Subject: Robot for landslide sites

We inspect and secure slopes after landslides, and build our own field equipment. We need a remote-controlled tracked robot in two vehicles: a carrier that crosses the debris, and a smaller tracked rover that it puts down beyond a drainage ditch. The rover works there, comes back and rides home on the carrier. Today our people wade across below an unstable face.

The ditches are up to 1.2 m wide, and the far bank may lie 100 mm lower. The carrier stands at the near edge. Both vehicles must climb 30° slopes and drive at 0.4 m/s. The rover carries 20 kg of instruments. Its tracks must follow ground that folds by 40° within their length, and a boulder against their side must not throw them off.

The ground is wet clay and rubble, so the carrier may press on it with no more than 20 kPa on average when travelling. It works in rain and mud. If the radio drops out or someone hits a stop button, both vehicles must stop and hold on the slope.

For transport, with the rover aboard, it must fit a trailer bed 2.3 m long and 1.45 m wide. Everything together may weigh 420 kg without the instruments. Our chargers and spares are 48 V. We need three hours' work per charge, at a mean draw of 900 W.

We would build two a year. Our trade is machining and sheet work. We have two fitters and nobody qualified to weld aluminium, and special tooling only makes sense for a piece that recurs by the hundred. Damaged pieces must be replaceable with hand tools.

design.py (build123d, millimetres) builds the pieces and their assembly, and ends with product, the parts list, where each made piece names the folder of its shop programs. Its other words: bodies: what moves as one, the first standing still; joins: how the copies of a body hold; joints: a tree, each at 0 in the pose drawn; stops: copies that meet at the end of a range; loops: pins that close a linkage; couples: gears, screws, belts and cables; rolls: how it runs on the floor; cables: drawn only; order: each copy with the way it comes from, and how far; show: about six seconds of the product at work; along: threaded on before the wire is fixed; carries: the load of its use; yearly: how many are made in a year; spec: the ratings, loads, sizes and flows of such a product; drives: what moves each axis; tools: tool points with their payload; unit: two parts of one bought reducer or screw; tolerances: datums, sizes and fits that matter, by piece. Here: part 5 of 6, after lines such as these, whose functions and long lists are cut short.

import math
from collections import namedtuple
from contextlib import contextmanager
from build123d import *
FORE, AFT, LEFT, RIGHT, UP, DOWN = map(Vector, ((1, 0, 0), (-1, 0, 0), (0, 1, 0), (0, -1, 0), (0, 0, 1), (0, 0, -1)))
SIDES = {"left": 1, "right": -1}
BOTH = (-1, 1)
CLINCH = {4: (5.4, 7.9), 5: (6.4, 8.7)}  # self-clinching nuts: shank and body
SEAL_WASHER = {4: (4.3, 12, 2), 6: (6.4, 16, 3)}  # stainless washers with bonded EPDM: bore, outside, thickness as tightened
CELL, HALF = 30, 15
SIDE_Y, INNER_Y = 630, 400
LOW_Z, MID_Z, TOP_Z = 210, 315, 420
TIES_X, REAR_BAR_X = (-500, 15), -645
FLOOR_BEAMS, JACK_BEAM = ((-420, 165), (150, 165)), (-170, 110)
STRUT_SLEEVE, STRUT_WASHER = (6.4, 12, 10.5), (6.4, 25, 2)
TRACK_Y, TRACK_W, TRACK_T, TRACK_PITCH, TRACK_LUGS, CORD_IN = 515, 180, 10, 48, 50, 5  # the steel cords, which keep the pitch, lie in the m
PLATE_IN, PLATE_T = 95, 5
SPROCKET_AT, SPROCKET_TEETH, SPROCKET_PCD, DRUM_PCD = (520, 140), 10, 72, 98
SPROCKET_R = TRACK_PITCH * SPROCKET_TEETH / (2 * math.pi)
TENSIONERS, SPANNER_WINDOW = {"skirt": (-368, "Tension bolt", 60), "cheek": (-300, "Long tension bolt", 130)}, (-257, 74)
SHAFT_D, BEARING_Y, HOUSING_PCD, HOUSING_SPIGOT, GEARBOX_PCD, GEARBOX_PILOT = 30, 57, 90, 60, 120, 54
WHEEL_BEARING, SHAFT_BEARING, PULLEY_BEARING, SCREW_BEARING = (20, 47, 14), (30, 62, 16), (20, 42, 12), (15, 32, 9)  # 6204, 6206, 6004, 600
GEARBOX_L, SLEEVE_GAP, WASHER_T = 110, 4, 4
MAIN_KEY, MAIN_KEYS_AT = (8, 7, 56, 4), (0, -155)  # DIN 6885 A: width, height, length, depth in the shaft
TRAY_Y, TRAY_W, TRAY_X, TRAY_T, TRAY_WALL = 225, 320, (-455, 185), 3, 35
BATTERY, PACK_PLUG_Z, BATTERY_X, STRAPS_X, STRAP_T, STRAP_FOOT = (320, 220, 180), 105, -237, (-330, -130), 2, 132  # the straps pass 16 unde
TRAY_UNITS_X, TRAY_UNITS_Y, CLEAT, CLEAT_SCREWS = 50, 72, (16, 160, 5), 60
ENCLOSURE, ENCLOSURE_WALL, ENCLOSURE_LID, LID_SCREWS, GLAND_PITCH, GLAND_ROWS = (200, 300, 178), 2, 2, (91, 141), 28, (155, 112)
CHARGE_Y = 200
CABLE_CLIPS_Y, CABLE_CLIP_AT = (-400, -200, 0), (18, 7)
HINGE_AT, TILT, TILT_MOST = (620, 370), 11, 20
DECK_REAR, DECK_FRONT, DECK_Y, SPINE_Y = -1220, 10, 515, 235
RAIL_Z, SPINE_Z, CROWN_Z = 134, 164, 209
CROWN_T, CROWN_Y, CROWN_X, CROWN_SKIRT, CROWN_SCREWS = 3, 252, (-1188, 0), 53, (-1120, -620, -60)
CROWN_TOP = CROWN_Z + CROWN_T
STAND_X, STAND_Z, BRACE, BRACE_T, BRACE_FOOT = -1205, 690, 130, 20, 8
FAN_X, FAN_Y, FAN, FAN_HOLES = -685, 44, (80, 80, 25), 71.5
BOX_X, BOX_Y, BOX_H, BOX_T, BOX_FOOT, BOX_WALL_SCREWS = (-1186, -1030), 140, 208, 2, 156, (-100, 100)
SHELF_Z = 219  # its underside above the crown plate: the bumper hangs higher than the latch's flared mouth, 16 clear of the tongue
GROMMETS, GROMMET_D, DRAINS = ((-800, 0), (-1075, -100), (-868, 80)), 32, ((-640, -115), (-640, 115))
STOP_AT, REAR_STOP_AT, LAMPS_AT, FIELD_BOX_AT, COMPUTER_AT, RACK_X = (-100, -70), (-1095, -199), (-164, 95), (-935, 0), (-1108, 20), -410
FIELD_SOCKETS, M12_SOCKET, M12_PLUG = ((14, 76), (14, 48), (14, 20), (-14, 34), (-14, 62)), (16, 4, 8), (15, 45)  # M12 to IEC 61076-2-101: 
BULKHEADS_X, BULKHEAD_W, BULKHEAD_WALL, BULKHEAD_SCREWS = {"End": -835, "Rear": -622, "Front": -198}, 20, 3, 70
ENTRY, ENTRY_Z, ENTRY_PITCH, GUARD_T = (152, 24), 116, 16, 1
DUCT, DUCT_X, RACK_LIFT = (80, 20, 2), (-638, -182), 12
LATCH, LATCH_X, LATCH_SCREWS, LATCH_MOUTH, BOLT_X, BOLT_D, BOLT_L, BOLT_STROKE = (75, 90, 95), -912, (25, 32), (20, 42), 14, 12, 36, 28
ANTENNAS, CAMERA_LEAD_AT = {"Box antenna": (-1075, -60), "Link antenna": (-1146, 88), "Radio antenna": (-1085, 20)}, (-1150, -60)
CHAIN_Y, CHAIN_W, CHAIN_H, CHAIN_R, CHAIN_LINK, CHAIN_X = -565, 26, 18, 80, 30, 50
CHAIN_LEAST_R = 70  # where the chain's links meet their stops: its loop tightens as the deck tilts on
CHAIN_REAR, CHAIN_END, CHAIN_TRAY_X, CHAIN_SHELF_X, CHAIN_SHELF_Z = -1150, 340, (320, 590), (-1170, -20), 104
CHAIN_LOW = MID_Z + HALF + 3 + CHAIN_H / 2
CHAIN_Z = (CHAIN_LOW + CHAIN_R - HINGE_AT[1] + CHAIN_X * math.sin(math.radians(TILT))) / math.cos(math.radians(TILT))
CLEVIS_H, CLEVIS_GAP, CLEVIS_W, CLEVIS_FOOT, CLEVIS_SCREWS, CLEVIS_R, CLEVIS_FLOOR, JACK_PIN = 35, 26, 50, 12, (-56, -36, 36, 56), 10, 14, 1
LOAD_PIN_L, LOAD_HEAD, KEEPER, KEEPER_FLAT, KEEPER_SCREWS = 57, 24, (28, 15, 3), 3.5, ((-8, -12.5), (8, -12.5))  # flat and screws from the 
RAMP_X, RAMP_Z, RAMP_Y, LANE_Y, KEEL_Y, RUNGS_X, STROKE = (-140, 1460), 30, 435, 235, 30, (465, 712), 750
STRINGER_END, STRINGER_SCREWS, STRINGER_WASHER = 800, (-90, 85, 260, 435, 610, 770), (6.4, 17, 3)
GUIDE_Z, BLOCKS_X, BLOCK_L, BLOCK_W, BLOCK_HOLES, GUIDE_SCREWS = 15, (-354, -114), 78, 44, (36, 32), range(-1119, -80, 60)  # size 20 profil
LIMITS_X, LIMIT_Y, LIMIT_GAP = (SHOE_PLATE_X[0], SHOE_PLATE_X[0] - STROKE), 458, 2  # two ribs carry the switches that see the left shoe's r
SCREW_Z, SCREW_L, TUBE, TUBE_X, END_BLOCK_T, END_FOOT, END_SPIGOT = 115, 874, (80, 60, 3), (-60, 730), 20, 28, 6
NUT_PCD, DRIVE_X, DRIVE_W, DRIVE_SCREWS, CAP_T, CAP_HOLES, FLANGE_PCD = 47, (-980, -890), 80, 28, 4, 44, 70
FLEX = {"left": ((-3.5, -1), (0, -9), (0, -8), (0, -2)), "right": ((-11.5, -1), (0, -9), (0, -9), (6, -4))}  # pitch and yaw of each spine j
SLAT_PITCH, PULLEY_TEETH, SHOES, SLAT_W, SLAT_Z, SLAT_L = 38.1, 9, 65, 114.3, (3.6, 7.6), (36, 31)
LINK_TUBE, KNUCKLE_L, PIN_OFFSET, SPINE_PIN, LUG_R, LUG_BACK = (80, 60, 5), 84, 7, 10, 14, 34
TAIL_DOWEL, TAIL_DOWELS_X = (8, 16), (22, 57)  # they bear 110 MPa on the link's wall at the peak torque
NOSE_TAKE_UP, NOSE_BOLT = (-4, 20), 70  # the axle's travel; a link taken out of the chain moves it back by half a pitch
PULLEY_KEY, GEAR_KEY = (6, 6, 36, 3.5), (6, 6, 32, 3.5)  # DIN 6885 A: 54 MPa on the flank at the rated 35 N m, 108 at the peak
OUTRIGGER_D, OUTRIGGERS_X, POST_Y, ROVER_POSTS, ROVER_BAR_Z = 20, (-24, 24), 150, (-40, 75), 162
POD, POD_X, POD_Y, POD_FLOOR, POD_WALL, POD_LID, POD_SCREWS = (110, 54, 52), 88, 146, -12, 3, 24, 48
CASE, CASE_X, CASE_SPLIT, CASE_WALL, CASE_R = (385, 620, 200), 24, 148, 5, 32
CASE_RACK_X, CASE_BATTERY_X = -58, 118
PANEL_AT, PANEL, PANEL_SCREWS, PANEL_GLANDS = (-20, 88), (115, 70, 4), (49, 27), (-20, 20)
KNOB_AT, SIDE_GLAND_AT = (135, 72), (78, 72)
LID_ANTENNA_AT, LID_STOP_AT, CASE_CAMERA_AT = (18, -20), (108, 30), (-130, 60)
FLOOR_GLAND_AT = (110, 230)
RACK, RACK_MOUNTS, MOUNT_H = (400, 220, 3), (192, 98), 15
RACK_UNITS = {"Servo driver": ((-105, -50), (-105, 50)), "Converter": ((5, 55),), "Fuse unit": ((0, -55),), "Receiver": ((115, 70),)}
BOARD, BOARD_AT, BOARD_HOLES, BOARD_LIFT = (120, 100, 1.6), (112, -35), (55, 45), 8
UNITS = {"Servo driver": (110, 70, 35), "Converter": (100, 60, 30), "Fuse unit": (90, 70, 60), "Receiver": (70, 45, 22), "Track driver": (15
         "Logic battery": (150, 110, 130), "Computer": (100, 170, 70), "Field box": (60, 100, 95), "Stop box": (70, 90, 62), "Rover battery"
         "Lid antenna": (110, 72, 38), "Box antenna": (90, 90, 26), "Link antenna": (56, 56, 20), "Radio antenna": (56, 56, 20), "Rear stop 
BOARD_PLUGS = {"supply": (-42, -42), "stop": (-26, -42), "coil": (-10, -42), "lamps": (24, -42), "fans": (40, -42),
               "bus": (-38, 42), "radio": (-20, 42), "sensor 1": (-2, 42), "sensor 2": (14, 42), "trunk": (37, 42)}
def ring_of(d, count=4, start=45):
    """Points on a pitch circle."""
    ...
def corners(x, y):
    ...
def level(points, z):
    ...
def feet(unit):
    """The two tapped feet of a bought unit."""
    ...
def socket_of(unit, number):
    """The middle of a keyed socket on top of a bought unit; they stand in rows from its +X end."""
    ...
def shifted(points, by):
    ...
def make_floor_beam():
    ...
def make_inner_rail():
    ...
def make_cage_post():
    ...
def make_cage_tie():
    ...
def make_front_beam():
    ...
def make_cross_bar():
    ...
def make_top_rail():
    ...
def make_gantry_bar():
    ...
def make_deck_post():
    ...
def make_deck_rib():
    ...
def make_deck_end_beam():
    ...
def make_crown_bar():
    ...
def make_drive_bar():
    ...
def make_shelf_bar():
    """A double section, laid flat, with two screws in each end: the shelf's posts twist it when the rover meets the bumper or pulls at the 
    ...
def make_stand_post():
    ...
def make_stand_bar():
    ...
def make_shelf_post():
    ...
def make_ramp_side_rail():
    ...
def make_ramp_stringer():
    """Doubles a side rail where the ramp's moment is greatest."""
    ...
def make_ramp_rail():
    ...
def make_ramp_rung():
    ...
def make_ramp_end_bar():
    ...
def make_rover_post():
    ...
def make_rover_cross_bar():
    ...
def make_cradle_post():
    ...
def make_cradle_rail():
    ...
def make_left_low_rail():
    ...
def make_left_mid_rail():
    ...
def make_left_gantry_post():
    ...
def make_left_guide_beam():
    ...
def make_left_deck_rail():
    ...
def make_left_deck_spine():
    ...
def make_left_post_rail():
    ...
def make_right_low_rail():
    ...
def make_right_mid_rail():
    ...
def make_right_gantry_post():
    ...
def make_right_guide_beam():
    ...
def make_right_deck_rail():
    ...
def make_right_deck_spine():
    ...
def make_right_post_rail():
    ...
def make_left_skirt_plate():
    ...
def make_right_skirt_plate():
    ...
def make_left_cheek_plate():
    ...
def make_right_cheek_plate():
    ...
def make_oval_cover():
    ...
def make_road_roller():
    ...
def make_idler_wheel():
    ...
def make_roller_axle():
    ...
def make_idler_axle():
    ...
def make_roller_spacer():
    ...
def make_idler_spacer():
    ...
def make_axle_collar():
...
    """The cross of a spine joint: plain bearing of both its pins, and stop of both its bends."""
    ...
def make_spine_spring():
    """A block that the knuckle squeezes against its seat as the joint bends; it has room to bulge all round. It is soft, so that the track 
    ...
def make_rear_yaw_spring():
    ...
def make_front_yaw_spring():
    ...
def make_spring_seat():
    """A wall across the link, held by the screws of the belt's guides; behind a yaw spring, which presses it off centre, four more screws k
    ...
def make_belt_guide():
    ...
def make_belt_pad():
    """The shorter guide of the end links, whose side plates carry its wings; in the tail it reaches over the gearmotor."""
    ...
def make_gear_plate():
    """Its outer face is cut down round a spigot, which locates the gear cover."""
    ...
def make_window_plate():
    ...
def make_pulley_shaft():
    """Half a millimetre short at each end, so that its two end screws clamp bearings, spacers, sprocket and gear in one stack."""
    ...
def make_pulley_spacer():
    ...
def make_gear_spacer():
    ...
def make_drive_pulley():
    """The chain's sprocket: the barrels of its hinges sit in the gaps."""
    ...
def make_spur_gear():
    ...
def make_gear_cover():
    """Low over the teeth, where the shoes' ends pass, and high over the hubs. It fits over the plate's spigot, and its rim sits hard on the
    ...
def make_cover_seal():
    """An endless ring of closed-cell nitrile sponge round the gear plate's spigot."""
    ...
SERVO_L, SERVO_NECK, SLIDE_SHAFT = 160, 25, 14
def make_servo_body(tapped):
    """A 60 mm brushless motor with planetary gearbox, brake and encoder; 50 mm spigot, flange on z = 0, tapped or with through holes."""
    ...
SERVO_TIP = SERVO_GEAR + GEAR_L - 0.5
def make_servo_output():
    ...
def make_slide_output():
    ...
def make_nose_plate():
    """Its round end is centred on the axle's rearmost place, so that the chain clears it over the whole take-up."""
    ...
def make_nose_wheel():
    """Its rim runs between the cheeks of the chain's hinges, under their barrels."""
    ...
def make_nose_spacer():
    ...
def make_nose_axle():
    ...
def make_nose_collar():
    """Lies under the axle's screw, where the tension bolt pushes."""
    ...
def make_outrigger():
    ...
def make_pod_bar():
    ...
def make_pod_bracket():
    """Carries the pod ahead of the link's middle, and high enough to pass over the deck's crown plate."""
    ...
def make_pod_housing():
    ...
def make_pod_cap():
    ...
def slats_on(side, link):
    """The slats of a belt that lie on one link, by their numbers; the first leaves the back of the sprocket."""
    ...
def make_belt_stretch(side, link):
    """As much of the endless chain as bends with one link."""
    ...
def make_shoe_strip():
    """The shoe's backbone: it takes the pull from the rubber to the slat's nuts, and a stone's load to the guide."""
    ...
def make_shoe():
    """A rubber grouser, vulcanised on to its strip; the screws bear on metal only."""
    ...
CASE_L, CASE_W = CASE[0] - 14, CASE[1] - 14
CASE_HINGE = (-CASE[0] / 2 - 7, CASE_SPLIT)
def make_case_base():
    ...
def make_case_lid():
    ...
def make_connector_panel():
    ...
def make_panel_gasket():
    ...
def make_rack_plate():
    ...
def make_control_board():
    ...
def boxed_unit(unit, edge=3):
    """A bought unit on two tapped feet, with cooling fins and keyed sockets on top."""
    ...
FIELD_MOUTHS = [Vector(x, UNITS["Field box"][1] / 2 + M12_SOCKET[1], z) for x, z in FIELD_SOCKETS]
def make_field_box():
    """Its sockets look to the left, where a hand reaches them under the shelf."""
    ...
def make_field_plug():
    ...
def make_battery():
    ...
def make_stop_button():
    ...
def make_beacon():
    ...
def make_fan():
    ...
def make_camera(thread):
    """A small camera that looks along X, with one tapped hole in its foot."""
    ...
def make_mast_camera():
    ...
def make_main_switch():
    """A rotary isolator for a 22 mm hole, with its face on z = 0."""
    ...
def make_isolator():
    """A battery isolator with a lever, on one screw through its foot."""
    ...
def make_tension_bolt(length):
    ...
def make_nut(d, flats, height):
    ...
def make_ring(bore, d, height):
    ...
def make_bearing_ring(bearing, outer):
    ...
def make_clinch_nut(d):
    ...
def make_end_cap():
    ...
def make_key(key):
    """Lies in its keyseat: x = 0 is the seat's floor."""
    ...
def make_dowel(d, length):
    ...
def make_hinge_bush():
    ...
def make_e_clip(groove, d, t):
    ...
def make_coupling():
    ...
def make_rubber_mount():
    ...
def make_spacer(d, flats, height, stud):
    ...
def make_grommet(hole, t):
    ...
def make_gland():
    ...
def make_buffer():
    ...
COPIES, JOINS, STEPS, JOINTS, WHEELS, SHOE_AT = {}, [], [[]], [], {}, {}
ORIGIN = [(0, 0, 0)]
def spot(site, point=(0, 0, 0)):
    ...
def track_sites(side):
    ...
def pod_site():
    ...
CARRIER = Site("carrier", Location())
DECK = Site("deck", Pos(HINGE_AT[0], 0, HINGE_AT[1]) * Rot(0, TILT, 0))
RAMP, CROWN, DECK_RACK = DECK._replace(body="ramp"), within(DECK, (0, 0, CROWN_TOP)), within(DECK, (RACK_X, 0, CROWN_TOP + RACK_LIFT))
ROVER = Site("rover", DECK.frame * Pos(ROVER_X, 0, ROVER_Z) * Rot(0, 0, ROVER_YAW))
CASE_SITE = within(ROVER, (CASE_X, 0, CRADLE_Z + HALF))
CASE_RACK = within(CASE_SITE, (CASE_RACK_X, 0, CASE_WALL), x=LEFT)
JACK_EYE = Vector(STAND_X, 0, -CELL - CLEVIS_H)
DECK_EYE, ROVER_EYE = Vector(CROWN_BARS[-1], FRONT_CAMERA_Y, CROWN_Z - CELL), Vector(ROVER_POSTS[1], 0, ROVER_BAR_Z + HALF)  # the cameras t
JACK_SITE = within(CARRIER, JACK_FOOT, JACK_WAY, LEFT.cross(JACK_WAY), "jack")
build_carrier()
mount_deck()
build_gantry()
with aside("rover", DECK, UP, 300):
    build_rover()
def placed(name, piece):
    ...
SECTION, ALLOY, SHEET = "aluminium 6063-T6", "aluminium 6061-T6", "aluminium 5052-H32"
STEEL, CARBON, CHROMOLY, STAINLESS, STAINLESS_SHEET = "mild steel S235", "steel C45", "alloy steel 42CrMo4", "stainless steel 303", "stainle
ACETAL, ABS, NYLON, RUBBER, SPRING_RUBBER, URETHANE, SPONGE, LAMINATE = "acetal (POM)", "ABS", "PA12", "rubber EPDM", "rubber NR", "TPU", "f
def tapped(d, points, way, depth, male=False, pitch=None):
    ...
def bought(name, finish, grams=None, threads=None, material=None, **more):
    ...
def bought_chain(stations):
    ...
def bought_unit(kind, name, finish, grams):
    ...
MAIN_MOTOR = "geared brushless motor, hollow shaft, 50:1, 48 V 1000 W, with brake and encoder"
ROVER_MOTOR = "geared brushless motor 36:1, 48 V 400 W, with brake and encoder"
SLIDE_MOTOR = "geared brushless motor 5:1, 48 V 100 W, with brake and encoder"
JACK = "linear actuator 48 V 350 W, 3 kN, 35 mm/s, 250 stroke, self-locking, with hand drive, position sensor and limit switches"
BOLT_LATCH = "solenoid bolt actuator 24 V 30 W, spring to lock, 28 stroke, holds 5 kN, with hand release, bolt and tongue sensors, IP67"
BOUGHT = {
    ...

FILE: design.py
    **{f"{name} bearing {ring} ring": bought(f"BEARING {number}", "steel") for name, number in (("Wheel", 6204), ("Pulley", 6004), ("Screw", 6002)) for ring in ("inner", "outer")},
    "Shaft bearing inner ring": bought("sealed ball bearing 6206-2RS, 30 x 62 x 16", "steel", 70, material="bearing steel 100Cr6"),
    "Shaft bearing outer ring": bought("sealed ball bearing 6206-2RS, 30 x 62 x 16", "steel", 130, material="bearing steel 100Cr6"),
    **{f"Hammer nut M{d}": bought(f"hammer nut M{d} for slot 8", "zinc steel", 4, tapped(d, [(0, 0, -0.6)], UP, 6.6), STEEL) for d in (5, 6)},
    **{bolt: bought(f"ISO4017 M8x{length}", "stainless steel") for _, bolt, length in TENSIONERS.values()},
    "Nose tension bolt": bought(f"ISO4017 M8x{NOSE_BOLT}", "stainless steel"),
    "Lock nut": bought("ISO4035 M8", "stainless steel"),
    **{f"Clinch nut M{d}": bought(f"CLINCH M{d}", "zinc steel") for d in CLINCH},
    **{f"Sealing washer M{d}": bought(f"sealing washer M{d} x {size[1]}, stainless with bonded EPDM", "stainless steel", 2, material=STAINLESS_SHEET) for d, size in SEAL_WASHER.items()},
    "Panel washer": bought("ISO7089 M4", "stainless steel"),
    "Stringer washer": bought("heavy washer DIN 7349, 6.4 x 17 x 3", "stainless steel", 5, material=STAINLESS_SHEET),
    "Limit switch": bought("inductive limit switch 24 V, range 15, IP67", "black plastic", 70),
    "Panel nut": bought("ISO10511 M4", "stainless steel"),
    "Battery pad": bought("self-adhesive foam tape 30 x 5", "black rubber", 8, material="foam"),
    "Cable clip": bought("P-clip 10, for M6", "black plastic", 4, material="PA6"),
    "Mount nut": bought("ISO4032 M4", "stainless steel"),
    "E clip": bought("DIN6799 9", "stainless steel"),
    "Hinge clip": bought("retaining E-clip DIN 6799, groove 19", "stainless steel", 10, material="stainless spring steel 301"),
    "Pitch pin": bought(f"ISO2338 {SPINE_PIN}x{LINK_W}", "stainless steel"),
    "Yaw pin": bought(f"ISO2338 {SPINE_PIN}x{LINK_H}", "stainless steel"),
    "Tail dowel": bought(f"ISO2338 {TAIL_DOWEL[0]}x{TAIL_DOWEL[1]}", "stainless steel"),
    "Deck buffer": bought("FOOT 24x10", "black rubber"),
    "Cable gland": bought("GLAND M16", "light grey plastic"),
    **{name: bought(f"parallel key DIN 6885 A {size[0]} x {size[1]} x {size[2]}", "steel", material=CARBON) for name, size in (("Main key", MAIN_KEY), ("Pulley key", PULLEY_KEY), ("Gear key", GEAR_KEY))},
    "Gear washer": bought("large washer 6.4 x 25 x 2", "stainless steel", 7, material=STAINLESS_SHEET),
    "Strut washer": bought("large washer 6.4 x 25 x 2", "stainless steel", 7, material=STAINLESS_SHEET),
    "Strut sleeve": bought("spacer sleeve 6.4 x 12 x 10.5", "stainless steel", 7, material=STAINLESS),
    "Strut knob": bought("star knob DIN 6336, 32, with stud M6 x 18", "black plastic", 18, tapped(6, ORIGIN, UP, 18, True)),
    "Hinge bush": bought("flanged bronze bush ISO 2795, 25 x 32 x 32, flange 39 x 3.5", "bronze", 95, material="phosphor bronze"),
    "End cap": bought("end cap 30 x 30", "black plastic", 3, material="PA6"),
    "Corner bracket": bought("corner bracket 35 x 35 for 30 series", "aluminium", 22, material="aluminium A380"),
    "Main track": bought(f"endless rubber track {TRACK_W} x {TRACK_PITCH} x {TRACK_LUGS}, steel cords", "#34312f rubber", 8700, material=SPRING_RUBBER),
    "Main gearmotor": bought(MAIN_MOTOR, "dark grey paint", 10500, tapped(8, level(ring_of(GEARBOX_PCD), 0), UP, 16)),
    "Main gearmotor output": bought(MAIN_MOTOR, "steel", 650),
    "Rover gearmotor": bought(ROVER_MOTOR, "black paint", 2300, tapped(5, level(ring_of(FLANGE_PCD), 0), UP, 10)),
    "Rover gearmotor output": bought(ROVER_MOTOR, "steel", 260, tapped(6, [(0, 0, SERVO_TIP)], UP, 13)),
    "Slide gearmotor": bought(SLIDE_MOTOR, "black paint", 2000),
    "Slide gearmotor output": bought(SLIDE_MOTOR, "steel", 110),
    "Tilt actuator": bought(JACK, "dark grey paint", 4200),
    "Tilt actuator rod": bought(JACK, "stainless steel", 900),
    "Ball screw": bought("ball screw 20 x 10, machined end, with flange nut", "steel", 2000, tapped(15, [(0, 0, -2 * SCREW_BEARING[2])], UP, 8, True, 1)),
    "Ball nut": bought("ball screw 20 x 10, machined end, with flange nut", "steel", 380),
    "Bearing nut": bought("bearing lock nut M15 x 1", "blackened steel", 12, tapped(15, [(0, 0, 7.5)], UP, 7.5, pitch=1), CARBON),
    "Coupling": bought("clamp coupling 32 x 47, bores 12 and 14", "aluminium", 90, material=ALLOY),
    "Guide rail": bought("linear slide, profile rail size 20 with two carriages", "steel", 2370),
    "Guide carriage": bought("linear slide, profile rail size 20 with two carriages", "steel", 300, tapped(5, level(corners(BLOCK_HOLES[0] / 2, BLOCK_HOLES[1] / 2), 30), UP, 8)),
    "Chain upper run": bought(f"cable chain 18 x 26, radius {CHAIN_LEAST_R}", "#55565a plastic", 420, material="PA6-GF30"),
    "Chain lower run": bought(f"cable chain 18 x 26, radius {CHAIN_LEAST_R}", "#55565a plastic", 100, material="PA6-GF30"),
    "Drive pulley": bought("sprocket for slat chain 880, 9 teeth, bore 20 with keyway", "stainless steel", 1250, material=STAINLESS_SHEET),
    **{f"{side.capitalize()} belt on link {link}": bought_chain(slats_on(side, link).values()) for side in SIDES for link in range(1, 6)},
    "Case base": bought("hard case base 620 x 385, drilled", "#302e33 plastic", 2900, tapped(22, [(KNOB_AT[0], -CASE_W / 2, KNOB_AT[1])], RIGHT, CASE_WALL, pitch=1)
                        + tapped(16, [(SIDE_GLAND_AT[0], -CASE_W / 2, SIDE_GLAND_AT[1])], RIGHT, CASE_WALL) + tapped(16, [(*FLOOR_GLAND_AT, 0)], DOWN, CASE_WALL), "PP"),
    "Case lid": bought("hard case lid 620 x 385 with two latches, drilled", "#3a383e plastic", 1800, material="PP"),
    "Case pin": bought("case hinge pin 5 x 76", "stainless steel", 12, material=STAINLESS),
    "Deck grommet": bought(f"rubber grommet {GROMMET_D}", "black rubber", 4, material=RUBBER),
    "Lead grommet": bought("rubber grommet 14", "black rubber", 1, material=RUBBER),
    "Rubber mount": bought("anti-vibration mount 16 x 15, M4 stud and M4 socket", "black rubber", 8, tapped(4, ORIGIN, DOWN, 7) + tapped(4, [(0, 0, MOUNT_H + 9)], UP, 9, True)),
    "Board post": bought("hexagon spacer M3 x 8, male and female", "brass", 2, tapped(3, [(0, 0, BOARD_LIFT)], UP, 6) + tapped(3, ORIGIN, UP, RACK[2], True), "brass C360"),

    "Rack post": bought(f"hexagon spacer M4 x {RACK_LIFT}, male and female", "stainless steel", 6, tapped(4, [(0, 0, RACK_LIFT)], UP, 6) + tapped(4, ORIGIN, UP, 6, True), STAINLESS),
    "Battery": bought("lithium battery 48 V 40 Ah with fuse, protection circuit and thermistor", "#2b3340 plastic", 19300),
    "Isolator": bought("battery isolator switch 48 V 100 A with main fuse", "black plastic", 250),
    **{f"{side.capitalize()} enclosure": bought("sheet aluminium enclosure 300 x 200 x 180 with four lugs, IP66, drilled", "light grey paint", 1250, tapped(4, level(corners(*LID_SCREWS), ENCLOSURE[2]), UP, 8), SHEET) for side in SIDES},
    "Enclosure lid": bought("lid 300 x 200 with seal, IP66", "light grey paint", 330, material=SHEET),
    "Gland nut": bought("gland lock nut M16 x 1.5", "light grey plastic", 2, tapped(16, [(0, 0, 5)], UP, 5), "PA6"),
    "Charge socket": bought("charging socket 48 V 20 A with interlock pin and cap, IP67", "black plastic", 90),
    "Bulkhead seal": bought("self-adhesive closed-cell foam tape 20 x 5", "black rubber", 8, material="foam"),
    "Duct seal": bought("self-adhesive closed-cell foam tape 20 x 5", "black rubber", 3, material="foam"),
    "Field plug": bought("M12 plug, straight, moulded on its lead, IP67", "black plastic", 15, tapped(12, ORIGIN, UP, M12_SOCKET[2] - 1, True, 1)),
    **{f"{end} cable entry": bought("cable entry plate, 9 membranes, IP65", "black rubber", 35, material=RUBBER) for end in BULKHEADS_X},
    "Fan guard": bought("finger guard for fan 80, flat", "black paint", 18, material=STAINLESS_SHEET),
    "Latch": bought(BOLT_LATCH, "black anodised aluminium", 900, tapped(6, level(corners(*LATCH_SCREWS), 0), UP, 11)),
    "Latch bolt": bought(BOLT_LATCH, "stainless steel", 35),
    "Load pin": bought(f"load pin {JACK_PIN} x {LOAD_PIN_L} with keeper slot, 5 kN, 24 V, 4 to 20 mA, IP67", "stainless steel", 90, material=STAINLESS),
    "Front camera": bought("camera 5 V 2 W, M6 stud", "black paint", 80, tapped(6, ORIGIN, UP, 7, True)),
    "Main switch": bought("rotary isolator switch 48 V 40 A", "#e0a838 plastic", 70, tapped(22, ORIGIN, UP, 20, True, 1)),
    "Stop button": bought("stop button station, two channels 24 V 3 A", "#f0b030 plastic", 30),
    "Rear stop button": bought("stop button station, narrow, two channels 24 V 3 A", "#d0506a plastic", 30),
    "Lid stop button": bought("stop button station, small, two channels 24 V 3 A", "#d0506a plastic", 30),
    "Amber beacon": bought("signal lamp amber 24 V 2 W", "#e8902a plastic", 120, tapped(4, ORIGIN, DOWN, 9)),
    "Red beacon": bought("signal lamp red 24 V 2 W", "#c8382e plastic", 120, tapped(4, ORIGIN, DOWN, 9)),
    "Fan": bought("fan 80 x 25, 24 V 2 W, IP68", "black plastic", 85, tapped(4, level(FAN_SCREWS, 0), UP, FAN[2])),
    "Mast camera": bought("camera 5 V 2 W, M6 stud", "black paint", 80, tapped(6, ORIGIN, UP, 7, True)),
    "Lid camera": bought("camera 5 V 2 W", "light grey paint", 80, tapped(4, ORIGIN, DOWN, 9)),
    **bought_unit("Track driver", "brushless motor driver 48 V 60 A with brake output", "black anodised aluminium", 900),
    **bought_unit("Servo driver", "brushless motor driver 48 V 25 A with brake output", "black anodised aluminium", 320),
    **bought_unit("Power unit", "power unit 48 V 150 A: contactor and pre-charge for each pack and for the drives, fuses, 24 V charger", "dark grey plastic", 1900),
    **bought_unit("Fuse unit", "fuse block with contactor 48 V 50 A and pre-charge resistor", "dark grey plastic", 380),
    **bought_unit("Converter", "DC converter 48 V to 24 V 150 W", "aluminium", 300),
    **bought_unit("Receiver", "radio receiver 2.4 GHz 24 V 3 W with stop channel, video link and inertial unit", "blue plastic", 60),
    **bought_unit("Logic battery", "lithium battery 24 V 16 Ah with fuse, protection circuit and thermistor", "#2b3340 plastic", 3200),
    **bought_unit("Rover battery", "lithium battery 48 V 15 Ah with fuse, protection circuit and thermistor", "#2b3340 plastic", 5800),
    **bought_unit("Computer", "fanless computer 24 V 30 W with wireless LAN, IP67", "black anodised aluminium", 1300),
    "Field box": bought("CAN input and output unit 24 V 2 A, five M12 sockets, IP67", "#b5b0a4 paint", 450, tapped(4, level(feet("Field box"), 0), DOWN, 9) + tapped(12, FIELD_MOUTHS, LEFT, M12_SOCKET[2], pitch=1)),
    **bought_unit("Stop box", "stop button station, two channels 24 V 3 A", "#2c2b30 plastic", 200),
    **bought_unit("Rear stop box", "stop button station, narrow, two channels 24 V 3 A", "#d9d5cc plastic", 170),
    **bought_unit("Lid stop box", "stop button station, small, two channels 24 V 3 A", "white plastic", 150),
    **bought_unit("Lid antenna", "GNSS and radio antenna 5 V", "white plastic", 220),
    **bought_unit("Box antenna", "GNSS antenna 5 V", "white plastic", 200),
    **bought_unit("Link antenna", "wireless LAN antenna 5 GHz", "white plastic", 70),
    **bought_unit("Radio antenna", "radio antenna 2.4 GHz", "white plastic", 70),
    **bought_unit("Tilt sensor", "inertial sensor 24 V 1 W with CAN", "black plastic", 20),
}

BODIES = {"carrier": []}
for _name, _sites in COPIES.items():
    for _k, _site in enumerate(_sites, 1):
        BODIES.setdefault(_site.body, []).append(f"{_name}-{_k}")


RAMP_TOE = Vector(RAMP_X[1], RAMP_Z - HALF)
LANDED = math.degrees(math.asin(HINGE_AT[1] / RAMP_TOE.length) + math.atan2(RAMP_TOE.Y, RAMP_TOE.X)) - TILT  # the further tilt that sets the ramp's end on level ground


def driven(way):
    return {"roll": way, **{f"{side} sprocket": math.degrees(way / SPROCKET_R) for side in SIDES}}


def rover_at(way, *pitches):
    return {"rover travel": way, **{f"{side} pulley": 360 * way / (PULLEY_TEETH * SLAT_PITCH) for side in SIDES},
            **{f"{side} pitch {k}": angle - FLEX[side][k - 1][0] for side in SIDES for k, angle in enumerate(pitches, 1)}}


# ---- Electrics
# Carrier, 48 V, 50 A rated and 120 A for seconds: two fused packs of 40 Ah -> power unit. Each pack has a contactor and pre-charge of its own there, and the
#   second closes only within 0.5 V of the first. From them the supply loops through the isolator with its 60 A slow fuse (each of these cables 2 x 6 mm2)
#   -> the drives' contactor and a fuse for each way out. The packs stay aboard: the socket on the rear bar (2 x 2.5 mm2, 20 A) charges both through the power
#   unit, which charges the logic battery in turn, and keeps the drives off while a plug is in.
#   Each track driver (60 A) takes 2 x 2.5 mm2; it has 3 x 2.5 mm2 to its motor (25 A, 60 A for seconds), and one lead to brake and encoder.
#   The deck's feed (2 x 2.5 mm2, 20 A) is taken before the drives' contactor, and runs through the cable chain to the fuse unit.
#   Slide motor (3 A, 5 A at its driver's limit) and tilt actuator (8 A) each have one hybrid cable for power, brake and position; the actuator's returns through the chain.
# Carrier, 24 V 3 A: the logic battery, which the power unit switches on with the isolator, by the trunk through the chain, and the converter -> control board
#   -> computer, field box, beacons, fans, receiver. The field box works the latch (1.25 A for a second, then 0.2 A), and reads its sensors, the slide's two
#   limit switches and the load pin. Both cameras, the GNSS and the LAN antenna hang on the computer (5 V); the receiver has
#   an antenna of its own beside them, on a coaxial lead. Drivers, power unit, field box and computer share one CAN bus.
# Rover, 48 V 40 A peak: fused pack of 15 Ah -> main switch -> fuse unit (2 x 2.5 mm2) -> servo drivers -> one hybrid cable to each motor (10 A, 20 A peak), brake and encoder.
# Rover, 24 V 1 A: converter -> control board -> the pod's sensor and the receiver, which feeds both cameras and the antenna with 5 V. Its lamp, fan, trunk and second sensor sockets stay empty.
# Each fuse unit feeds the converter before its contactor, and two servo drivers (25 A, 2 x 1.5 mm2) behind it.
# Stop: each button's two channels (the carrier's two buttons in series) hold the control board's two relays, and the radio's stop channel their return. Their contacts
#   in series feed the contactors' coils, so that either one cuts the drives' 48 V, and the spring brakes close. Supply, stop, coil and trunk each have a plug
#   of a family of its own, which fits no other socket on the board.
# Without power the deck is wound up by the actuator's hand drive and set on its strut; that frees the packs and the lids over the fuses.
# The deck stops tilting when the load pin shows 300 N on the ramp's end. Only then does the latch let the rover go: without that prop the carrier would tip.
# It travels with the deck level, the ramp in and the rover latched: with the payload, the centre of mass is then 400 behind the front roller and 410 high.
CABLES = []


def cable(d, *legs, finish="black rubber"):
    """A cable through the corners of its legs, each (site, corner, ...). A corner bends at 3.5 d, or at the radius that is its fourth number."""
    bends = [(site.body, Vector(spot(site, tuple(p)[:3])), (*p, 3.5 * d)[3]) for site, *points in legs for p in points]
    runs = [b[1] - a[1] for a, b in zip(bends, bends[1:])]
    backs = [0, *[r * math.tan(math.radians(u.get_angle(v)) / 2) for (_, _, r), u, v in zip(bends[1:], runs, runs[1:])], 0]
    through = []
    for (a, start, _), (b, end, _), run, first, last in zip(bends, bends[1:], runs, backs, backs[1:]):
        way, short = run.normalized(), first + last > run.length - 2
        stops = [(a, start + run * (first / (first + last)))] if short else [(a, start + way * first), (b, end - way * last)]
        through += [[body, [round(v, 2) for v in point], [round(v, 4) for v in way]] for body, point in stops]
    CABLES.append({"d": d, "finish": finish, "through": through})


def down_to(site, point, height):
    """The last leg of a cable, straight down from that height into a socket."""
    return site, (point.X, point.Y, height), point


def up_from(site, point, height):
    return site, point, (point.X, point.Y, height)


def in_rack(unit, number, which=0):
    return Vector(*RACK_UNITS[unit][which], MOUNT_H + RACK[2]) + socket_of(unit, number)


def on_board(plug):
    return Vector(*BOARD_AT, MOUNT_H + RACK[2] + BOARD_LIFT + BOARD[2]) + Vector(BOARD_PLUGS[plug])


def in_tray(unit, number, s):
    """The units stand in their enclosures with their sockets aft."""
    x, y, z = socket_of(unit, number)
    return Vector(TRAY_UNITS_X - x, s * (TRAY_Y + TRAY_UNITS_Y * (1 if unit == "Track driver" else -1)) - y, TRAY_FLOOR + ENCLOSURE_WALL + z)


def to_gland(unit, number, s, gland, beyond):
    """From a socket through a gland, and so far beyond the enclosure's front."""
    (y, z), socket, front = glands_of(s)[gland], in_tray(unit, number, s), TRAY_UNITS_X + ENCLOSURE[0] / 2
    y, z = s * TRAY_Y + y, TRAY_FLOOR + z
    return CARRIER, socket, (socket.X, socket.Y, z), (front - 40, y, z), (front + beyond, y, z)


def back(leg):
    return leg[0], *leg[:0:-1]


def through_entry(end, number):
    """Forward through a bulkhead."""
    return CROWN, *[(BULKHEADS_X[end] + s * 28, entry_y(number), ENTRY_Z) for s in BOTH]


def wire_rack(rack):
    for d, start, end, height in (
        (CONTROL, in_rack("Fuse unit", 0), in_rack("Servo driver", 0), 105), (CONTROL, in_rack("Fuse unit", 1), in_rack("Servo driver", 0, 1), 112),
        (THIN, in_rack("Fuse unit", 2), in_rack("Converter", 0), 100), (THIN, in_rack("Converter", 1), on_board("supply"), 98),
        (THIN, on_board("coil"), in_rack("Fuse unit", 3), 118), (THIN, on_board("bus"), in_rack("Servo driver", 2), 92),
        (THIN, in_rack("Servo driver", 3), in_rack("Servo driver", 2, 1), 80), (THIN, in_rack("Receiver", 0), on_board("radio"), 66),
    ):
        cable(d, up_from(rack, start, height), down_to(rack, end, height), finish="red plastic" if d == CONTROL else "grey plastic")


def wire_chassis():
    hub = lambda number, gland, beyond: to_gland("Power unit", number, 1, gland, beyond)
    for d, unit, number, socket, gland, beyond, finish in ((CONTROL, "Logic battery", 0, 9, 0, 48, "red plastic"), (THIN, "Track driver", 1, 4, 1, 58, "black rubber"), (POWER, "Track driver", 0, 8, 2, 68, "orange plastic")):
        cable(d, hub(socket, gland, beyond), back(to_gland(unit, number, -1, 2 - gland, beyond)), finish=finish)
    for d, number, socket, height, finish in ((POWER, 0, 0, 318, "orange plastic"), (THIN, 1, 10, 304, "black rubber")):
        cable(d, up_from(CARRIER, in_tray("Track driver", number, 1), height), down_to(CARRIER, in_tray("Power unit", socket, 1), height), finish=finish)
    for s, socket, gland in ((1, 3, 3), (-1, 7, 4)):
        plug, lane, out = Vector(BATTERY_X + BATTERY[0] / 2 + 7, s * TRAY_Y - s * 19, TRAY_FLOOR + PACK_PLUG_Z), s * 55, hub(socket, gland, 55 + gland * 14)
        cable(HEAVY, (CARRIER, plug, (plug.X, lane, plug.Z), (out[-1][0], lane, plug.Z + 16)), back(out), finish="orange plastic")
        motor = Vector(SPROCKET_AT[0], s * (TRACK_Y - PLATE_IN - PLATE_T - GEARBOX_L / 2), SPROCKET_AT[1])
        for d, number, gland, behind, rise in ((POWER, 3, -2, 200, 40), (CONTROL, 2, -1, 240, 40)):
            cable(d, to_gland("Track driver", number, s, gland, 90), down_to(CARRIER, motor + Vector(-behind, 0, rise), TRAY_FLOOR + GLAND_ROWS[1]))
    x, z, along, low = REAR_BAR_X + 45, LOW_Z + 35, REAR_BAR_X + CABLE_CLIP_AT[0], LOW_Z + HALF + CABLE_CLIP_AT[1]
    out = hub(2, 5, 125)
    cable(HEAVY, (CARRIER, (x, HALF - SIDE_Y, z), (x, 55 - SIDE_Y, z), (along, CABLE_CLIPS_Y[0] - 70, low), (along, 85, low), (-150, 85, low), (-90, 55, low + 8), (out[-1][0], 55, low + 8)), back(out), finish="orange plastic")
    out, z = hub(6, 6, 139), LOW_Z + HALF + 24
    cable(POWER, (CARRIER, (REAR_BAR_X + HALF, CHARGE_Y, z), (REAR_BAR_X + 60, CHARGE_Y, z), (-470, 88, z), (-150, 88, z), (-90, 55, z + 8), (out[-1][0], 55, z + 8)), back(out), finish="orange plastic")


def wire_deck():
    def to_rack(lane, k, number, socket):
        """Forward under the crown plate, up through the grommet into the rear hood, and through the bulkhead."""
        (x, y), (u, v) = GROMMETS[0], [*ring_of(15, 5), (0, 0)][k]
        return (DECK, (x - 90, lane, UNDER_CROWN), (x + u, y + v, UNDER_CROWN), (x + u, y + v, CROWN_TOP + ENTRY_Z)), through_entry("Rear", number), down_to(DECK_RACK, socket, ENTRY_Z)

    def through_chain(beside):
        y, front, lane, x, z = CHAIN_Y + beside, CHAIN_X + CHAIN_R, GROMMETS[1][1] + 28 + beside, CHAIN_END - 120, 268 + 1.3 * beside
        return ((CARRIER, (x, -60, z), (x, y, z), (CHAIN_END - 45, y, CHAIN_LOW)),
                (DECK, (front, y, CHAIN_Z - CHAIN_R * math.tan(math.radians(90 - TILT) / 2), CHAIN_R), (front, y, CHAIN_Z + CHAIN_R, CHAIN_R), (STAND_X, y, CHAIN_Z + CHAIN_R),
                 (STAND_X, y, 72 + beside), (STAND_X, -440, 72 + beside), (STAND_X + 35, -330, 72 + beside), (STAND_X + 35, lane, 72 + beside), (STAND_X + 110, lane, UNDER_CROWN))), lane

    side = Vector(34, -35, 63)
    for k, (d, beside, start, number, socket) in enumerate((
        (POWER, 0, [to_gland("Power unit", 1, 1, 7, 58), (CARRIER, (CHAIN_END - 120, TRAY_Y + 20, 268))], 2, in_rack("Fuse unit", 4)),
        (CONTROL, 7, [to_gland("Power unit", 5, 1, 8, 50), (CARRIER, (CHAIN_END - 120, TRAY_Y + 30, 277))], 5, on_board("trunk")),
        (CONTROL, -7, [(JACK_SITE, side, side + RIGHT * 25, side + Vector(60, -25, -40)), (CARRIER, (CHAIN_END - 120, -20, 259))], 1, in_rack("Servo driver", 1)),
    )):
        legs, lane = through_chain(beside)
        cable(d, *start, *legs, *to_rack(lane, k + 1, number, socket))
    rear = DRIVE_X[0] - SERVO_L
    cable(POWER, (DECK, (rear, 0, SCREW_Z), (rear - 45, 0, SCREW_Z), (rear - 45, 70, SCREW_Z), (rear + 30, 55, UNDER_CROWN)), *to_rack(55, 0, 6, in_rack("Servo driver", 1, 1)))
    port = lambda number: Vector(COMPUTER_AT) + socket_of("Computer", number)
    cable(CONTROL, up_from(CROWN, port(0), 115), (DECK, (*GROMMETS[1], CROWN_TOP + 115), (*GROMMETS[1], UNDER_CROWN)), *to_rack(GROMMETS[1][1], 4, 3, on_board("sensor 2")))
    for at, number in zip(ANTENNAS.values(), (1, 4)):
        cable(THIN, (CROWN, (*at, BOX_H), (*at, 140)), down_to(CROWN, port(number), 140))
    at, (x, y) = ANTENNAS["Radio antenna"], GROMMETS[1]
    cable(THIN, (CROWN, (*at, BOX_H), (*at, 165), (x + 20, y + 40, 165), (x, y - 8, 165)), (DECK, (x, y - 8, UNDER_CROWN)), *to_rack(y - 8, 5, 4, in_rack("Receiver", 1)))
    eye = STAND_Z - CELL
    cable(THIN, (DECK, (STAND_X, -18, eye), (STAND_X, -45, eye), (*CAMERA_LEAD_AT, eye - 110)), (CROWN, (*CAMERA_LEAD_AT, 160)), down_to(CROWN, port(2), 160))
    (x, y), eye = GROMMETS[1], DECK_EYE + Vector(-18, 0, -HALF)
    cable(THIN, (DECK, eye, (x + 60, eye.Y, eye.Z + 7), (x + 60, y + 45, eye.Z + 7), (x - 7, y + 4, eye.Z + 7), (x - 7, y + 4, CROWN_TOP + 102)), down_to(CROWN, port(3), 102))
    plugs = [Vector(FIELD_BOX_AT) + mouth + LEFT * M12_PLUG[1] for mouth in FIELD_MOUTHS]
    field = lambda number, x: (CROWN, (x, plugs[number].Y + 22, plugs[number].Z), plugs[number] + LEFT * 22, plugs[number])
    x = LATCH_X + 20
    cable(THIN, back(field(0, x)), (CROWN, (x, entry_y(7), ENTRY_Z)), through_entry("End", 7), through_entry("Rear", 7), down_to(DECK_RACK, on_board("sensor 1"), ENTRY_Z))
    x, z = LATCH_X - LATCH[0] / 2, SHELF_Z - LATCH[2] + 25
    cable(THIN, (CROWN, (x, 0, z), (x - 32, 0, z)), field(4, x - 32))
    sensors = [((x, LIMIT_Y - HALF, RAIL_Z - 45), (x, SPINE_Y - 40, RAIL_Z - 30), (x + math.copysign(60, GROMMETS[2][0] - x), SPINE_Y - 90, UNDER_CROWN)) for x in LIMITS_X]
    head = JACK_EYE + RIGHT * (CLEVIS_W / 2 + LOAD_HEAD)
    sensors.append((head, head + RIGHT * 45, head + Vector(45, -45, 20), (STAND_X + 45, -60, 50), (STAND_X + 45, 100, 50), (STAND_X + 130, 125, UNDER_CROWN - 8)))
    for number, (way, (x, y)) in enumerate(zip(sensors, shifted(ring_of(12, 3), GROMMETS[2])), 1):
        cable(THIN, (DECK, *way, (x, y, UNDER_CROWN), (x, y, CROWN_TOP + plugs[number].Z)), field(number, x - 10))
    rear = STOP_AT[0] - UNITS["Stop box"][0] / 2
    cable(CONTROL, (CROWN, (rear, entry_y(1), 30), (BULKHEADS_X["Front"] + 28, entry_y(1), 30)), back(through_entry("Front", 1)), down_to(DECK_RACK, on_board("stop"), ENTRY_Z), finish="yellow plastic")
    cable(CONTROL, up_from(DECK, Vector(*REAR_STOP_AT, CROWN_TOP), UNDER_CROWN + 12), down_to(DECK, Vector(*STOP_AT, CROWN_TOP), UNDER_CROWN + 12), finish="yellow plastic")
    for s, number, (x, y), (fan, v) in zip(BOTH, (0, 8), LAMPS, FANS):
        cable(FINE, (CROWN, (x, y - s * 22, 50), (x, entry_y(number), 50)), back(through_entry("Front", number)), down_to(DECK_RACK, on_board("lamps") + FORE * 1.5 * s, ENTRY_Z))
        cable(FINE, (CROWN, (fan, v + s * 36, HOOD_H - GUARD_T - FAN[2]), (fan, v + s * 36, ENTRY_Z)), through_entry("Rear", number), down_to(DECK_RACK, on_board("fans") + FORE * 1.5 * s, ENTRY_Z))
    wire_rack(DECK_RACK)


def wire_rover():
    wall, inside, outside = -CASE_W / 2, -CASE_W / 2 + 65, -CASE_W / 2 - 65
    x, z = KNOB_AT
    cable(POWER, up_from(CASE_SITE, Vector(CASE_BATTERY_X, 0, CASE_WALL) + socket_of("Rover battery", 0), 165), (CASE_SITE, (x + 5, inside, 165), (x + 5, inside, z), (x + 5, wall + 20, z)), finish="orange plastic")
    cable(POWER, (CASE_SITE, (x - 5, wall + 20, z), (x - 5, inside, z), (x - 60, inside, 155)), down_to(CASE_RACK, in_rack("Fuse unit", 4), 150), finish="orange plastic")
    for k, (side, s) in enumerate(SIDES.items()):
        links = track_sites(side)[1]
        x, z, end, high, low = PANEL_AT[0] + PANEL_GLANDS[k], PANEL_AT[1], s * (LINK_W / 2 - SERVO_L), ROVER_BAR_Z + 45, 92  # low enough to pass under the deck's shelf
        cable(POWER, up_from(CASE_RACK, in_rack("Servo driver", 1, 1 - k), 145), (CASE_SITE, (x, inside, 150), (x, inside, z), (x, outside, z)),
              (ROVER, (CASE_X + x, outside, high), (CASE_X + x, s * 200, high), (CASE_X + x, s * 200, low), (-170, s * 200, low)), (links[0], (MOTOR_X, end - s * 55, 75), (MOTOR_X, end - s * 55, 0), (MOTOR_X, end, 0)))
    x, z = SIDE_GLAND_AT
    cable(THIN, up_from(CASE_RACK, on_board("sensor 1"), 135), (CASE_SITE, (x - 40, inside, 140), (x, inside, z), (x, outside + 15, z)),
          (ROVER, (CASE_X + x + 12, outside + 15, ROVER_BAR_Z + 56), (CASE_X + 115, 205, ROVER_BAR_Z + 56)), (pod_site(), (0, 0, 150), (0, 0, POD_WALL + UNITS["Tilt sensor"][2] - 6)))
    for d, at, socket in ((CONTROL, LID_STOP_AT, on_board("stop")), (THIN, LID_ANTENNA_AT, in_rack("Receiver", 1)), (THIN, (CASE_CAMERA_AT[0], CASE_CAMERA_AT[1] + 11), in_rack("Receiver", 2))):
        # Each lead of the lid loops by the hinge, so that the lid opens without unplugging.
        over, hinge = CASE_RACK.frame * Pos(socket), CASE_HINGE[0] + 28 + 3 * d
        beside = (CASE_SITE.frame.inverse() * over).position.Y
        turn = [(at[0], at[1] - 60, 172)] if at[0] < hinge + 60 else []
        cable(d, (CASE_SITE, (*at, CASE[2]), (*at, 172), *turn, (hinge - 12, (turn or [at])[0][1], 160), (hinge - 12, beside, 150)), down_to(CASE_RACK, socket, 150))
    (x, y), eye = FLOOR_GLAND_AT, ROVER_EYE + Vector(0, 18, HALF)
    cable(THIN, (ROVER, eye, eye + LEFT * 40, (CASE_X + x, 130, eye.Z), (CASE_X + x, y, eye.Z)), (CASE_SITE, (x, y, 125)), down_to(CASE_RACK, in_rack("Receiver", 3), 125))
    wire_rack(CASE_RACK)


TRAY_FLOOR, UNDER_CROWN = FLOOR_BEAMS[0][1] + HALF + TRAY_T, CROWN_Z - 48
wire_chassis()
wire_deck()
wire_rover()


if __name__ == "__main__":
    assembly = Compound(children=[
        *placed("Floor beam", make_floor_beam()),  # Floor beam
        *placed("Left cheek plate", make_left_cheek_plate()),  # Left cheek plate
        *placed("Inner rail", make_inner_rail()),  # Inner rail
        *placed("Bearing housing", make_bearing_housing()),  # Bearing housing
        *placed("Main gearmotor", make_main_gearmotor()),  # Main gearmotor
        *placed("Main gearmotor output", make_main_output()),  # Main gearmotor output
        *placed("Long tension bolt", make_tension_bolt(TENSIONERS["cheek"][2])),  # Long tension bolt
        *placed("Tension bolt", make_tension_bolt(TENSIONERS["skirt"][2])),  # Tension bolt
        *placed("Lock nut", make_nut(8, 13, 4)),  # Lock nut
        *placed("Tension block", make_tension_block()),  # Tension block
        *placed("Sprocket shaft", make_sprocket_shaft()),  # Sprocket shaft
        *placed("Main key", make_key(MAIN_KEY)),  # Main key
        *placed("Sprocket", make_sprocket()),  # Sprocket
        *placed("Sprocket drum", make_sprocket_drum()),  # Sprocket drum
        *placed("Shaft bearing inner ring", make_bearing_ring(SHAFT_BEARING, False)),  # Shaft bearing inner ring
        *placed("Shaft bearing outer ring", make_bearing_ring(SHAFT_BEARING, True)),  # Shaft bearing outer ring
        *placed("End washer", make_end_washer()),  # End washer
        *placed("Shaft spacer", make_shaft_spacer()),  # Shaft spacer
        *placed("Road roller", make_road_roller()),  # Road roller
        *placed("Roller axle", make_roller_axle()),  # Roller axle
        *placed("Wheel bearing inner ring", make_bearing_ring(WHEEL_BEARING, False)),  # Wheel bearing inner ring
        *placed("Wheel bearing outer ring", make_bearing_ring(WHEEL_BEARING, True)),  # Wheel bearing outer ring
        *placed("Roller spacer", make_roller_spacer()),  # Roller spacer
        *placed("Idler wheel", make_idler_wheel()),  # Idler wheel
        *placed("Idler axle", make_idler_axle()),  # Idler axle
        *placed("Idler spacer", make_idler_spacer()),  # Idler spacer
        *placed("Axle collar", make_axle_collar()),  # Axle collar
        *placed("Main track", make_main_track()),  # Main track
        *placed("Left skirt plate", make_left_skirt_plate()),  # Left skirt plate
        *placed("Left low rail", make_left_low_rail()),  # Left low rail
        *placed("Cage post", make_cage_post()),  # Cage post
        *placed("Oval cover", make_oval_cover()),  # Oval cover
        *placed("Cage tie", make_cage_tie()),  # Cage tie
        *placed("Right cheek plate", make_right_cheek_plate()),  # Right cheek plate
        *placed("Right skirt plate", make_right_skirt_plate()),  # Right skirt plate
        *placed("Right low rail", make_right_low_rail()),  # Right low rail
        *placed("Clevis", make_clevis()),  # Clevis
        *placed("Tilt actuator", make_jack_body()),  # Tilt actuator
        *placed("Tilt actuator rod", make_jack_rod()),  # Tilt actuator rod
        *placed("Clevis pin", make_clevis_pin()),  # Clevis pin
        *placed("Load pin", make_load_pin()),  # Load pin
        *placed("Keeper plate", make_keeper_plate()),  # Keeper plate
        *placed("Service strut", make_service_strut()),  # Service strut
        *placed("Strut sleeve", make_ring(*STRUT_SLEEVE)),  # Strut sleeve
        *placed("Strut washer", make_ring(*STRUT_WASHER)),  # Strut washer
        *placed("Strut knob", make_star_knob()),  # Strut knob
        *placed("E clip", make_e_clip(9, 18.5, 1.1)),  # E clip
        *placed("Battery tray", make_battery_tray()),  # Battery tray
        *placed("Left enclosure", make_enclosure(1)),  # Left enclosure
        *placed("Right enclosure", make_enclosure(-1)),  # Right enclosure
        *placed("Enclosure lid", make_enclosure_lid()),  # Enclosure lid
        *placed("Gland nut", make_nut(16, 20, 5)),  # Gland nut
        *placed("Clinch nut M5", make_clinch_nut(5)),  # Clinch nut M5
        *placed("Track driver", boxed_unit("Track driver")),  # Track driver
        *placed("Power unit", boxed_unit("Power unit")),  # Power unit
        *placed("Battery cleat", make_battery_cleat()),  # Battery cleat
        *placed("Battery", make_battery()),  # Battery
        *placed("Battery pad", make_battery_pad()),  # Battery pad
        *placed("Battery strap", make_battery_strap()),  # Battery strap
        *placed("Logic battery", boxed_unit("Logic battery")),  # Logic battery
        *placed("Cross bar", make_cross_bar()),  # Cross bar
        *placed("Front beam", make_front_beam()),  # Front beam
        *placed("Left mid rail", make_left_mid_rail()),  # Left mid rail
        *placed("Hinge block", make_hinge_block()),  # Hinge block
        *placed("Hinge bush", make_hinge_bush()),  # Hinge bush
        *placed("Deck buffer", make_buffer()),  # Deck buffer
        *placed("Right mid rail", make_right_mid_rail()),  # Right mid rail
        *placed("Isolator", make_isolator()),  # Isolator
        *placed("Charge socket", make_charge_socket()),  # Charge socket
        *placed("Chain tray", make_chain_tray()),  # Chain tray
        *placed("Clinch nut M4", make_clinch_nut(4)),  # Clinch nut M4
        *placed("Cable clip", make_cable_clip()),  # Cable clip
        *placed("Drive housing", make_drive_housing()),  # Drive housing
        *placed("Ball screw", make_ball_screw()),  # Ball screw
        *placed("Ball nut", make_ball_nut()),  # Ball nut
        *placed("Bearing cap", make_bearing_cap()),  # Bearing cap
        *placed("Screw bearing inner ring", make_bearing_ring(SCREW_BEARING, False)),  # Screw bearing inner ring
        *placed("Screw bearing outer ring", make_bearing_ring(SCREW_BEARING, True)),  # Screw bearing outer ring
        *placed("Bearing nut", make_ring(15, 22, 7.5)),  # Bearing nut
        *placed("Coupling", make_coupling()),  # Coupling
        *placed("Slide gearmotor", make_servo_body(False)),  # Slide gearmotor
        *placed("Slide gearmotor output", make_slide_output()),  # Slide gearmotor output
        *placed("Drive bar", make_drive_bar()),  # Drive bar

        *placed("Left deck spine", make_left_deck_spine()),  # Left deck spine
        *placed("Deck rib", make_deck_rib()),  # Deck rib
        *placed("Stand post", make_stand_post()),  # Stand post
        *placed("Crown bar", make_crown_bar()),  # Crown bar
        *placed("Shelf bar", make_shelf_bar()),  # Shelf bar
        *placed("Right deck spine", make_right_deck_spine()),  # Right deck spine
        *placed("Left deck rail", make_left_deck_rail()),  # Left deck rail
        *placed("Left guide beam", make_left_guide_beam()),  # Left guide beam
        *placed("Deck post", make_deck_post()),  # Deck post
        *placed("Hinge plate", make_hinge_plate()),  # Hinge plate
        *placed("Guide rail", make_guide_rail()),  # Guide rail
        *placed("Guide carriage", make_guide_carriage()),  # Guide carriage
        *placed("Rail stop", make_rail_stop()),  # Rail stop
        *placed("Stop pad", make_stop_pad()),  # Stop pad
        *placed("Limit switch", make_limit_switch()),  # Limit switch
        *placed("Left ramp shoe", make_left_ramp_shoe()),  # Left ramp shoe
        *placed("Right deck rail", make_right_deck_rail()),  # Right deck rail
        *placed("Right guide beam", make_right_guide_beam()),  # Right guide beam
        *placed("Right ramp shoe", make_right_ramp_shoe()),  # Right ramp shoe
        *placed("Deck end beam", make_deck_end_beam()),  # Deck end beam
        *placed("Ramp rung", make_ramp_rung()),  # Ramp rung
        *placed("Ramp rail", make_ramp_rail()),  # Ramp rail
        *placed("Lane panel", make_lane_panel()),  # Lane panel
        *placed("Ramp side rail", make_ramp_side_rail()),  # Ramp side rail
        *placed("Ramp stringer", make_ramp_stringer()),  # Ramp stringer
        *placed("Stringer washer", make_ring(*STRINGER_WASHER)),  # Stringer washer
        *placed("Grip strip", make_grip_strip()),  # Grip strip
        *placed("Ramp end bar", make_ramp_end_bar()),  # Ramp end bar
        *placed("Nut block", make_nut_block()),  # Nut block
        *placed("Screw tube", make_screw_tube()),  # Screw tube
        *placed("Tube end block", make_tube_end_block()),  # Tube end block
        *placed("Runway plate", make_runway_plate()),  # Runway plate
        *placed("Runway mat", make_runway_mat()),  # Runway mat
        *placed("Left wedge", make_left_wedge()),  # Left wedge
        *placed("Right wedge", make_right_wedge()),  # Right wedge
        *placed("Crown plate", make_crown_plate()),  # Crown plate
        *placed("Deck grommet", make_grommet(GROMMET_D, CROWN_T)),  # Deck grommet
        *placed("Rack plate", make_rack_plate()),  # Rack plate
        *placed("Servo driver", boxed_unit("Servo driver")),  # Servo driver
        *placed("Converter", boxed_unit("Converter")),  # Converter
        *placed("Fuse unit", boxed_unit("Fuse unit")),  # Fuse unit
        *placed("Receiver", boxed_unit("Receiver")),  # Receiver
        *placed("Board post", make_spacer(3, 5.5, BOARD_LIFT, RACK[2])),  # Board post
        *placed("Rack post", make_spacer(4, 8, RACK_LIFT, 6)),  # Rack post
        *placed("Air duct", make_air_duct()),  # Air duct
        *placed("Duct seal", make_duct_seal()),  # Duct seal
        *placed("Control board", make_control_board()),  # Control board
        *placed("Rubber mount", make_rubber_mount()),  # Rubber mount
        *placed("Mount nut", make_nut(4, 7, 3.2)),  # Mount nut
        *placed("Stop box", boxed_unit("Stop box")),  # Stop box
        *placed("Stop button", make_stop_button()),  # Stop button
        *placed("Rear stop box", boxed_unit("Rear stop box")),  # Rear stop box
        *placed("Rear stop button", make_stop_button()),  # Rear stop button
        *placed("Field box", make_field_box()),  # Field box
        *placed("Field plug", make_field_plug()),  # Field plug
        *placed("Computer", boxed_unit("Computer")),  # Computer
        *placed("Amber beacon", make_beacon()),  # Amber beacon
        *placed("Red beacon", make_beacon()),  # Red beacon
        *placed("Bulkhead", make_bulkhead()),  # Bulkhead
        *placed("End wall", make_end_wall()),  # End wall
        *placed("End cable entry", make_cable_entry("End")),  # End cable entry
        *placed("Bulkhead seal", make_bulkhead_seal()),  # Bulkhead seal
        *placed("Rear cable entry", make_cable_entry("Rear")),  # Rear cable entry
        *placed("Front cable entry", make_cable_entry("Front")),  # Front cable entry
        *placed("Hood", make_hood()),  # Hood
        *placed("Rear hood", make_rear_hood()),  # Rear hood
        *placed("Fan", make_fan()),  # Fan
        *placed("Fan guard", make_fan_guard()),  # Fan guard
        *placed("Box wall", make_box_wall()),  # Box wall
        *placed("Box cover", make_box_cover()),  # Box cover
        *placed("Box antenna", boxed_unit("Box antenna", edge=20)),  # Box antenna
        *placed("Link antenna", boxed_unit("Link antenna", 16)),  # Link antenna
        *placed("Radio antenna", boxed_unit("Radio antenna", 16)),  # Radio antenna
        *placed("Lead grommet", make_grommet(14, BOX_T)),  # Lead grommet
        *placed("Shelf post", make_shelf_post()),  # Shelf post
        *placed("Shelf", make_shelf()),  # Shelf
        *placed("Shelf bumper", make_shelf_bumper()),  # Shelf bumper
        *placed("Latch", make_latch()),  # Latch
        *placed("Latch bolt", make_latch_bolt()),  # Latch bolt
        *placed("Latch tongue", make_latch_tongue()),  # Latch tongue
        *placed("Stand bar", make_stand_bar()),  # Stand bar
        *placed("End cap", make_end_cap()),  # End cap
        *placed("Stand brace", make_stand_brace()),  # Stand brace
        *placed("Corner bracket", make_corner_bracket()),  # Corner bracket
        *placed("Mast camera", make_mast_camera()),  # Mast camera
        *placed("Front camera", make_mast_camera()),  # Front camera
        *placed("Chain shelf", make_chain_shelf()),  # Chain shelf
        *placed("Hinge pin", make_hinge_pin()),  # Hinge pin
        *placed("Hinge clip", make_e_clip(19, 37.6, 1.75)),  # Hinge clip
        *placed("Chain upper run", make_chain_upper_run()),  # Chain upper run
        *placed("Chain lower run", make_chain_lower_run()),  # Chain lower run
        *placed("Top rail", make_top_rail()),  # Top rail
        *placed("Left gantry post", make_left_gantry_post()),  # Left gantry post
        *placed("Right gantry post", make_right_gantry_post()),  # Right gantry post
        *placed("Gantry bar", make_gantry_bar()),  # Gantry bar
        *placed("Gusset", make_gusset()),  # Gusset
        *placed("Rover cross bar", make_rover_cross_bar()),  # Rover cross bar
        *placed("Cradle post", make_cradle_post()),  # Cradle post
        *placed("Cradle rail", make_cradle_rail()),  # Cradle rail
        *placed("Spine link", make_spine_link()),  # Spine link
        *placed("Spine spring", make_spine_spring()),  # Spine spring
        *placed("Rear yaw spring", make_rear_yaw_spring()),  # Rear yaw spring
        *placed("Front yaw spring", make_front_yaw_spring()),  # Front yaw spring
        *placed("Spring seat", make_spring_seat()),  # Spring seat
        *placed("Belt guide", make_belt_guide()),  # Belt guide
        *placed("Outrigger", make_outrigger()),  # Outrigger
        *placed("Knuckle", make_knuckle()),  # Knuckle
        *placed("Yaw pin", make_dowel(SPINE_PIN, LINK_H)),  # Yaw pin
        *placed("Tail link", make_tail_link()),  # Tail link
        *placed("Belt pad", make_belt_pad()),  # Belt pad
        *placed("Gear plate", make_gear_plate()),  # Gear plate
        *placed("Rover gearmotor", make_servo_body(True)),  # Rover gearmotor
        *placed("Rover gearmotor output", make_servo_output()),  # Rover gearmotor output
        *placed("Pulley shaft", make_pulley_shaft()),  # Pulley shaft
        *placed("Pulley key", make_key(PULLEY_KEY)),  # Pulley key
        *placed("Drive pulley", make_drive_pulley()),  # Drive pulley
        *placed("Pulley spacer", make_pulley_spacer()),  # Pulley spacer
        *placed("Gear spacer", make_gear_spacer()),  # Gear spacer
        *placed("Pulley bearing inner ring", make_bearing_ring(PULLEY_BEARING, False)),  # Pulley bearing inner ring
        *placed("Pulley bearing outer ring", make_bearing_ring(PULLEY_BEARING, True)),  # Pulley bearing outer ring
        *placed("Window plate", make_window_plate()),  # Window plate
        *placed("Gear washer", make_ring(6.4, 25, 2)),  # Gear washer
        *placed("Gear key", make_key(GEAR_KEY)),  # Gear key
        *placed("Spur gear", make_spur_gear()),  # Spur gear
        *placed("Gear cover", make_gear_cover()),  # Gear cover
        *placed("Cover seal", make_cover_seal()),  # Cover seal
        *placed("Tail dowel", make_dowel(*TAIL_DOWEL)),  # Tail dowel
        *placed("Pitch pin", make_dowel(SPINE_PIN, LINK_W)),  # Pitch pin
        *placed("Nose link", make_nose_link()),  # Nose link
        *placed("Nose plate", make_nose_plate()),  # Nose plate
        *placed("Nose tension bolt", make_tension_bolt(NOSE_BOLT)),  # Nose tension bolt
        *placed("Nose wheel", make_nose_wheel()),  # Nose wheel
        *placed("Nose axle", make_nose_axle()),  # Nose axle
        *placed("Nose spacer", make_nose_spacer()),  # Nose spacer
        *placed("Nose collar", make_nose_collar()),  # Nose collar
        *placed("Pod bar", make_pod_bar()),  # Pod bar
        *placed("Left belt on link 1", make_belt_stretch("left", 1)),  # Left belt on link 1
        *placed("Left belt on link 2", make_belt_stretch("left", 2)),  # Left belt on link 2
        *placed("Left belt on link 3", make_belt_stretch("left", 3)),  # Left belt on link 3
        *placed("Left belt on link 4", make_belt_stretch("left", 4)),  # Left belt on link 4
        *placed("Left belt on link 5", make_belt_stretch("left", 5)),  # Left belt on link 5
        *placed("Shoe", make_shoe()),  # Shoe
        *placed("Shoe strip", make_shoe_strip()),  # Shoe strip
        *placed("Pod housing", make_pod_housing()),  # Pod housing
        *placed("Tilt sensor", boxed_unit("Tilt sensor", edge=1)),  # Tilt sensor
        *placed("Pod cap", make_pod_cap()),  # Pod cap
        *placed("Pod bracket", make_pod_bracket()),  # Pod bracket
        *placed("Left post rail", make_left_post_rail()),  # Left post rail
        *placed("Rover post", make_rover_post()),  # Rover post
        *placed("Right post rail", make_right_post_rail()),  # Right post rail
        *placed("Right belt on link 1", make_belt_stretch("right", 1)),  # Right belt on link 1
        *placed("Right belt on link 2", make_belt_stretch("right", 2)),  # Right belt on link 2
        *placed("Right belt on link 3", make_belt_stretch("right", 3)),  # Right belt on link 3
        *placed("Right belt on link 4", make_belt_stretch("right", 4)),  # Right belt on link 4
        *placed("Right belt on link 5", make_belt_stretch("right", 5)),  # Right belt on link 5
        *placed("Case base", make_case_base()),  # Case base
        *placed("Sealing washer M4", make_ring(*SEAL_WASHER[4])),  # Sealing washer M4
        *placed("Rover battery", boxed_unit("Rover battery")),  # Rover battery
        *placed("Panel gasket", make_panel_gasket()),  # Panel gasket
        *placed("Connector panel", make_connector_panel()),  # Connector panel
        *placed("Panel washer", make_ring(4.3, 9, 0.8)),  # Panel washer
        *placed("Panel nut", make_nut(4, 7, 5)),  # Panel nut
        *placed("Cable gland", make_gland()),  # Cable gland
        *placed("Main switch", make_main_switch()),  # Main switch
        *placed("Sealing washer M6", make_ring(*SEAL_WASHER[6])),  # Sealing washer M6
        *placed("Case lid", make_case_lid()),  # Case lid
        *placed("Lid antenna", boxed_unit("Lid antenna", edge=22)),  # Lid antenna
        *placed("Lid stop box", boxed_unit("Lid stop box")),  # Lid stop box
        *placed("Lid stop button", make_stop_button()),  # Lid stop button
        *placed("Lid camera", make_camera(4)),  # Lid camera
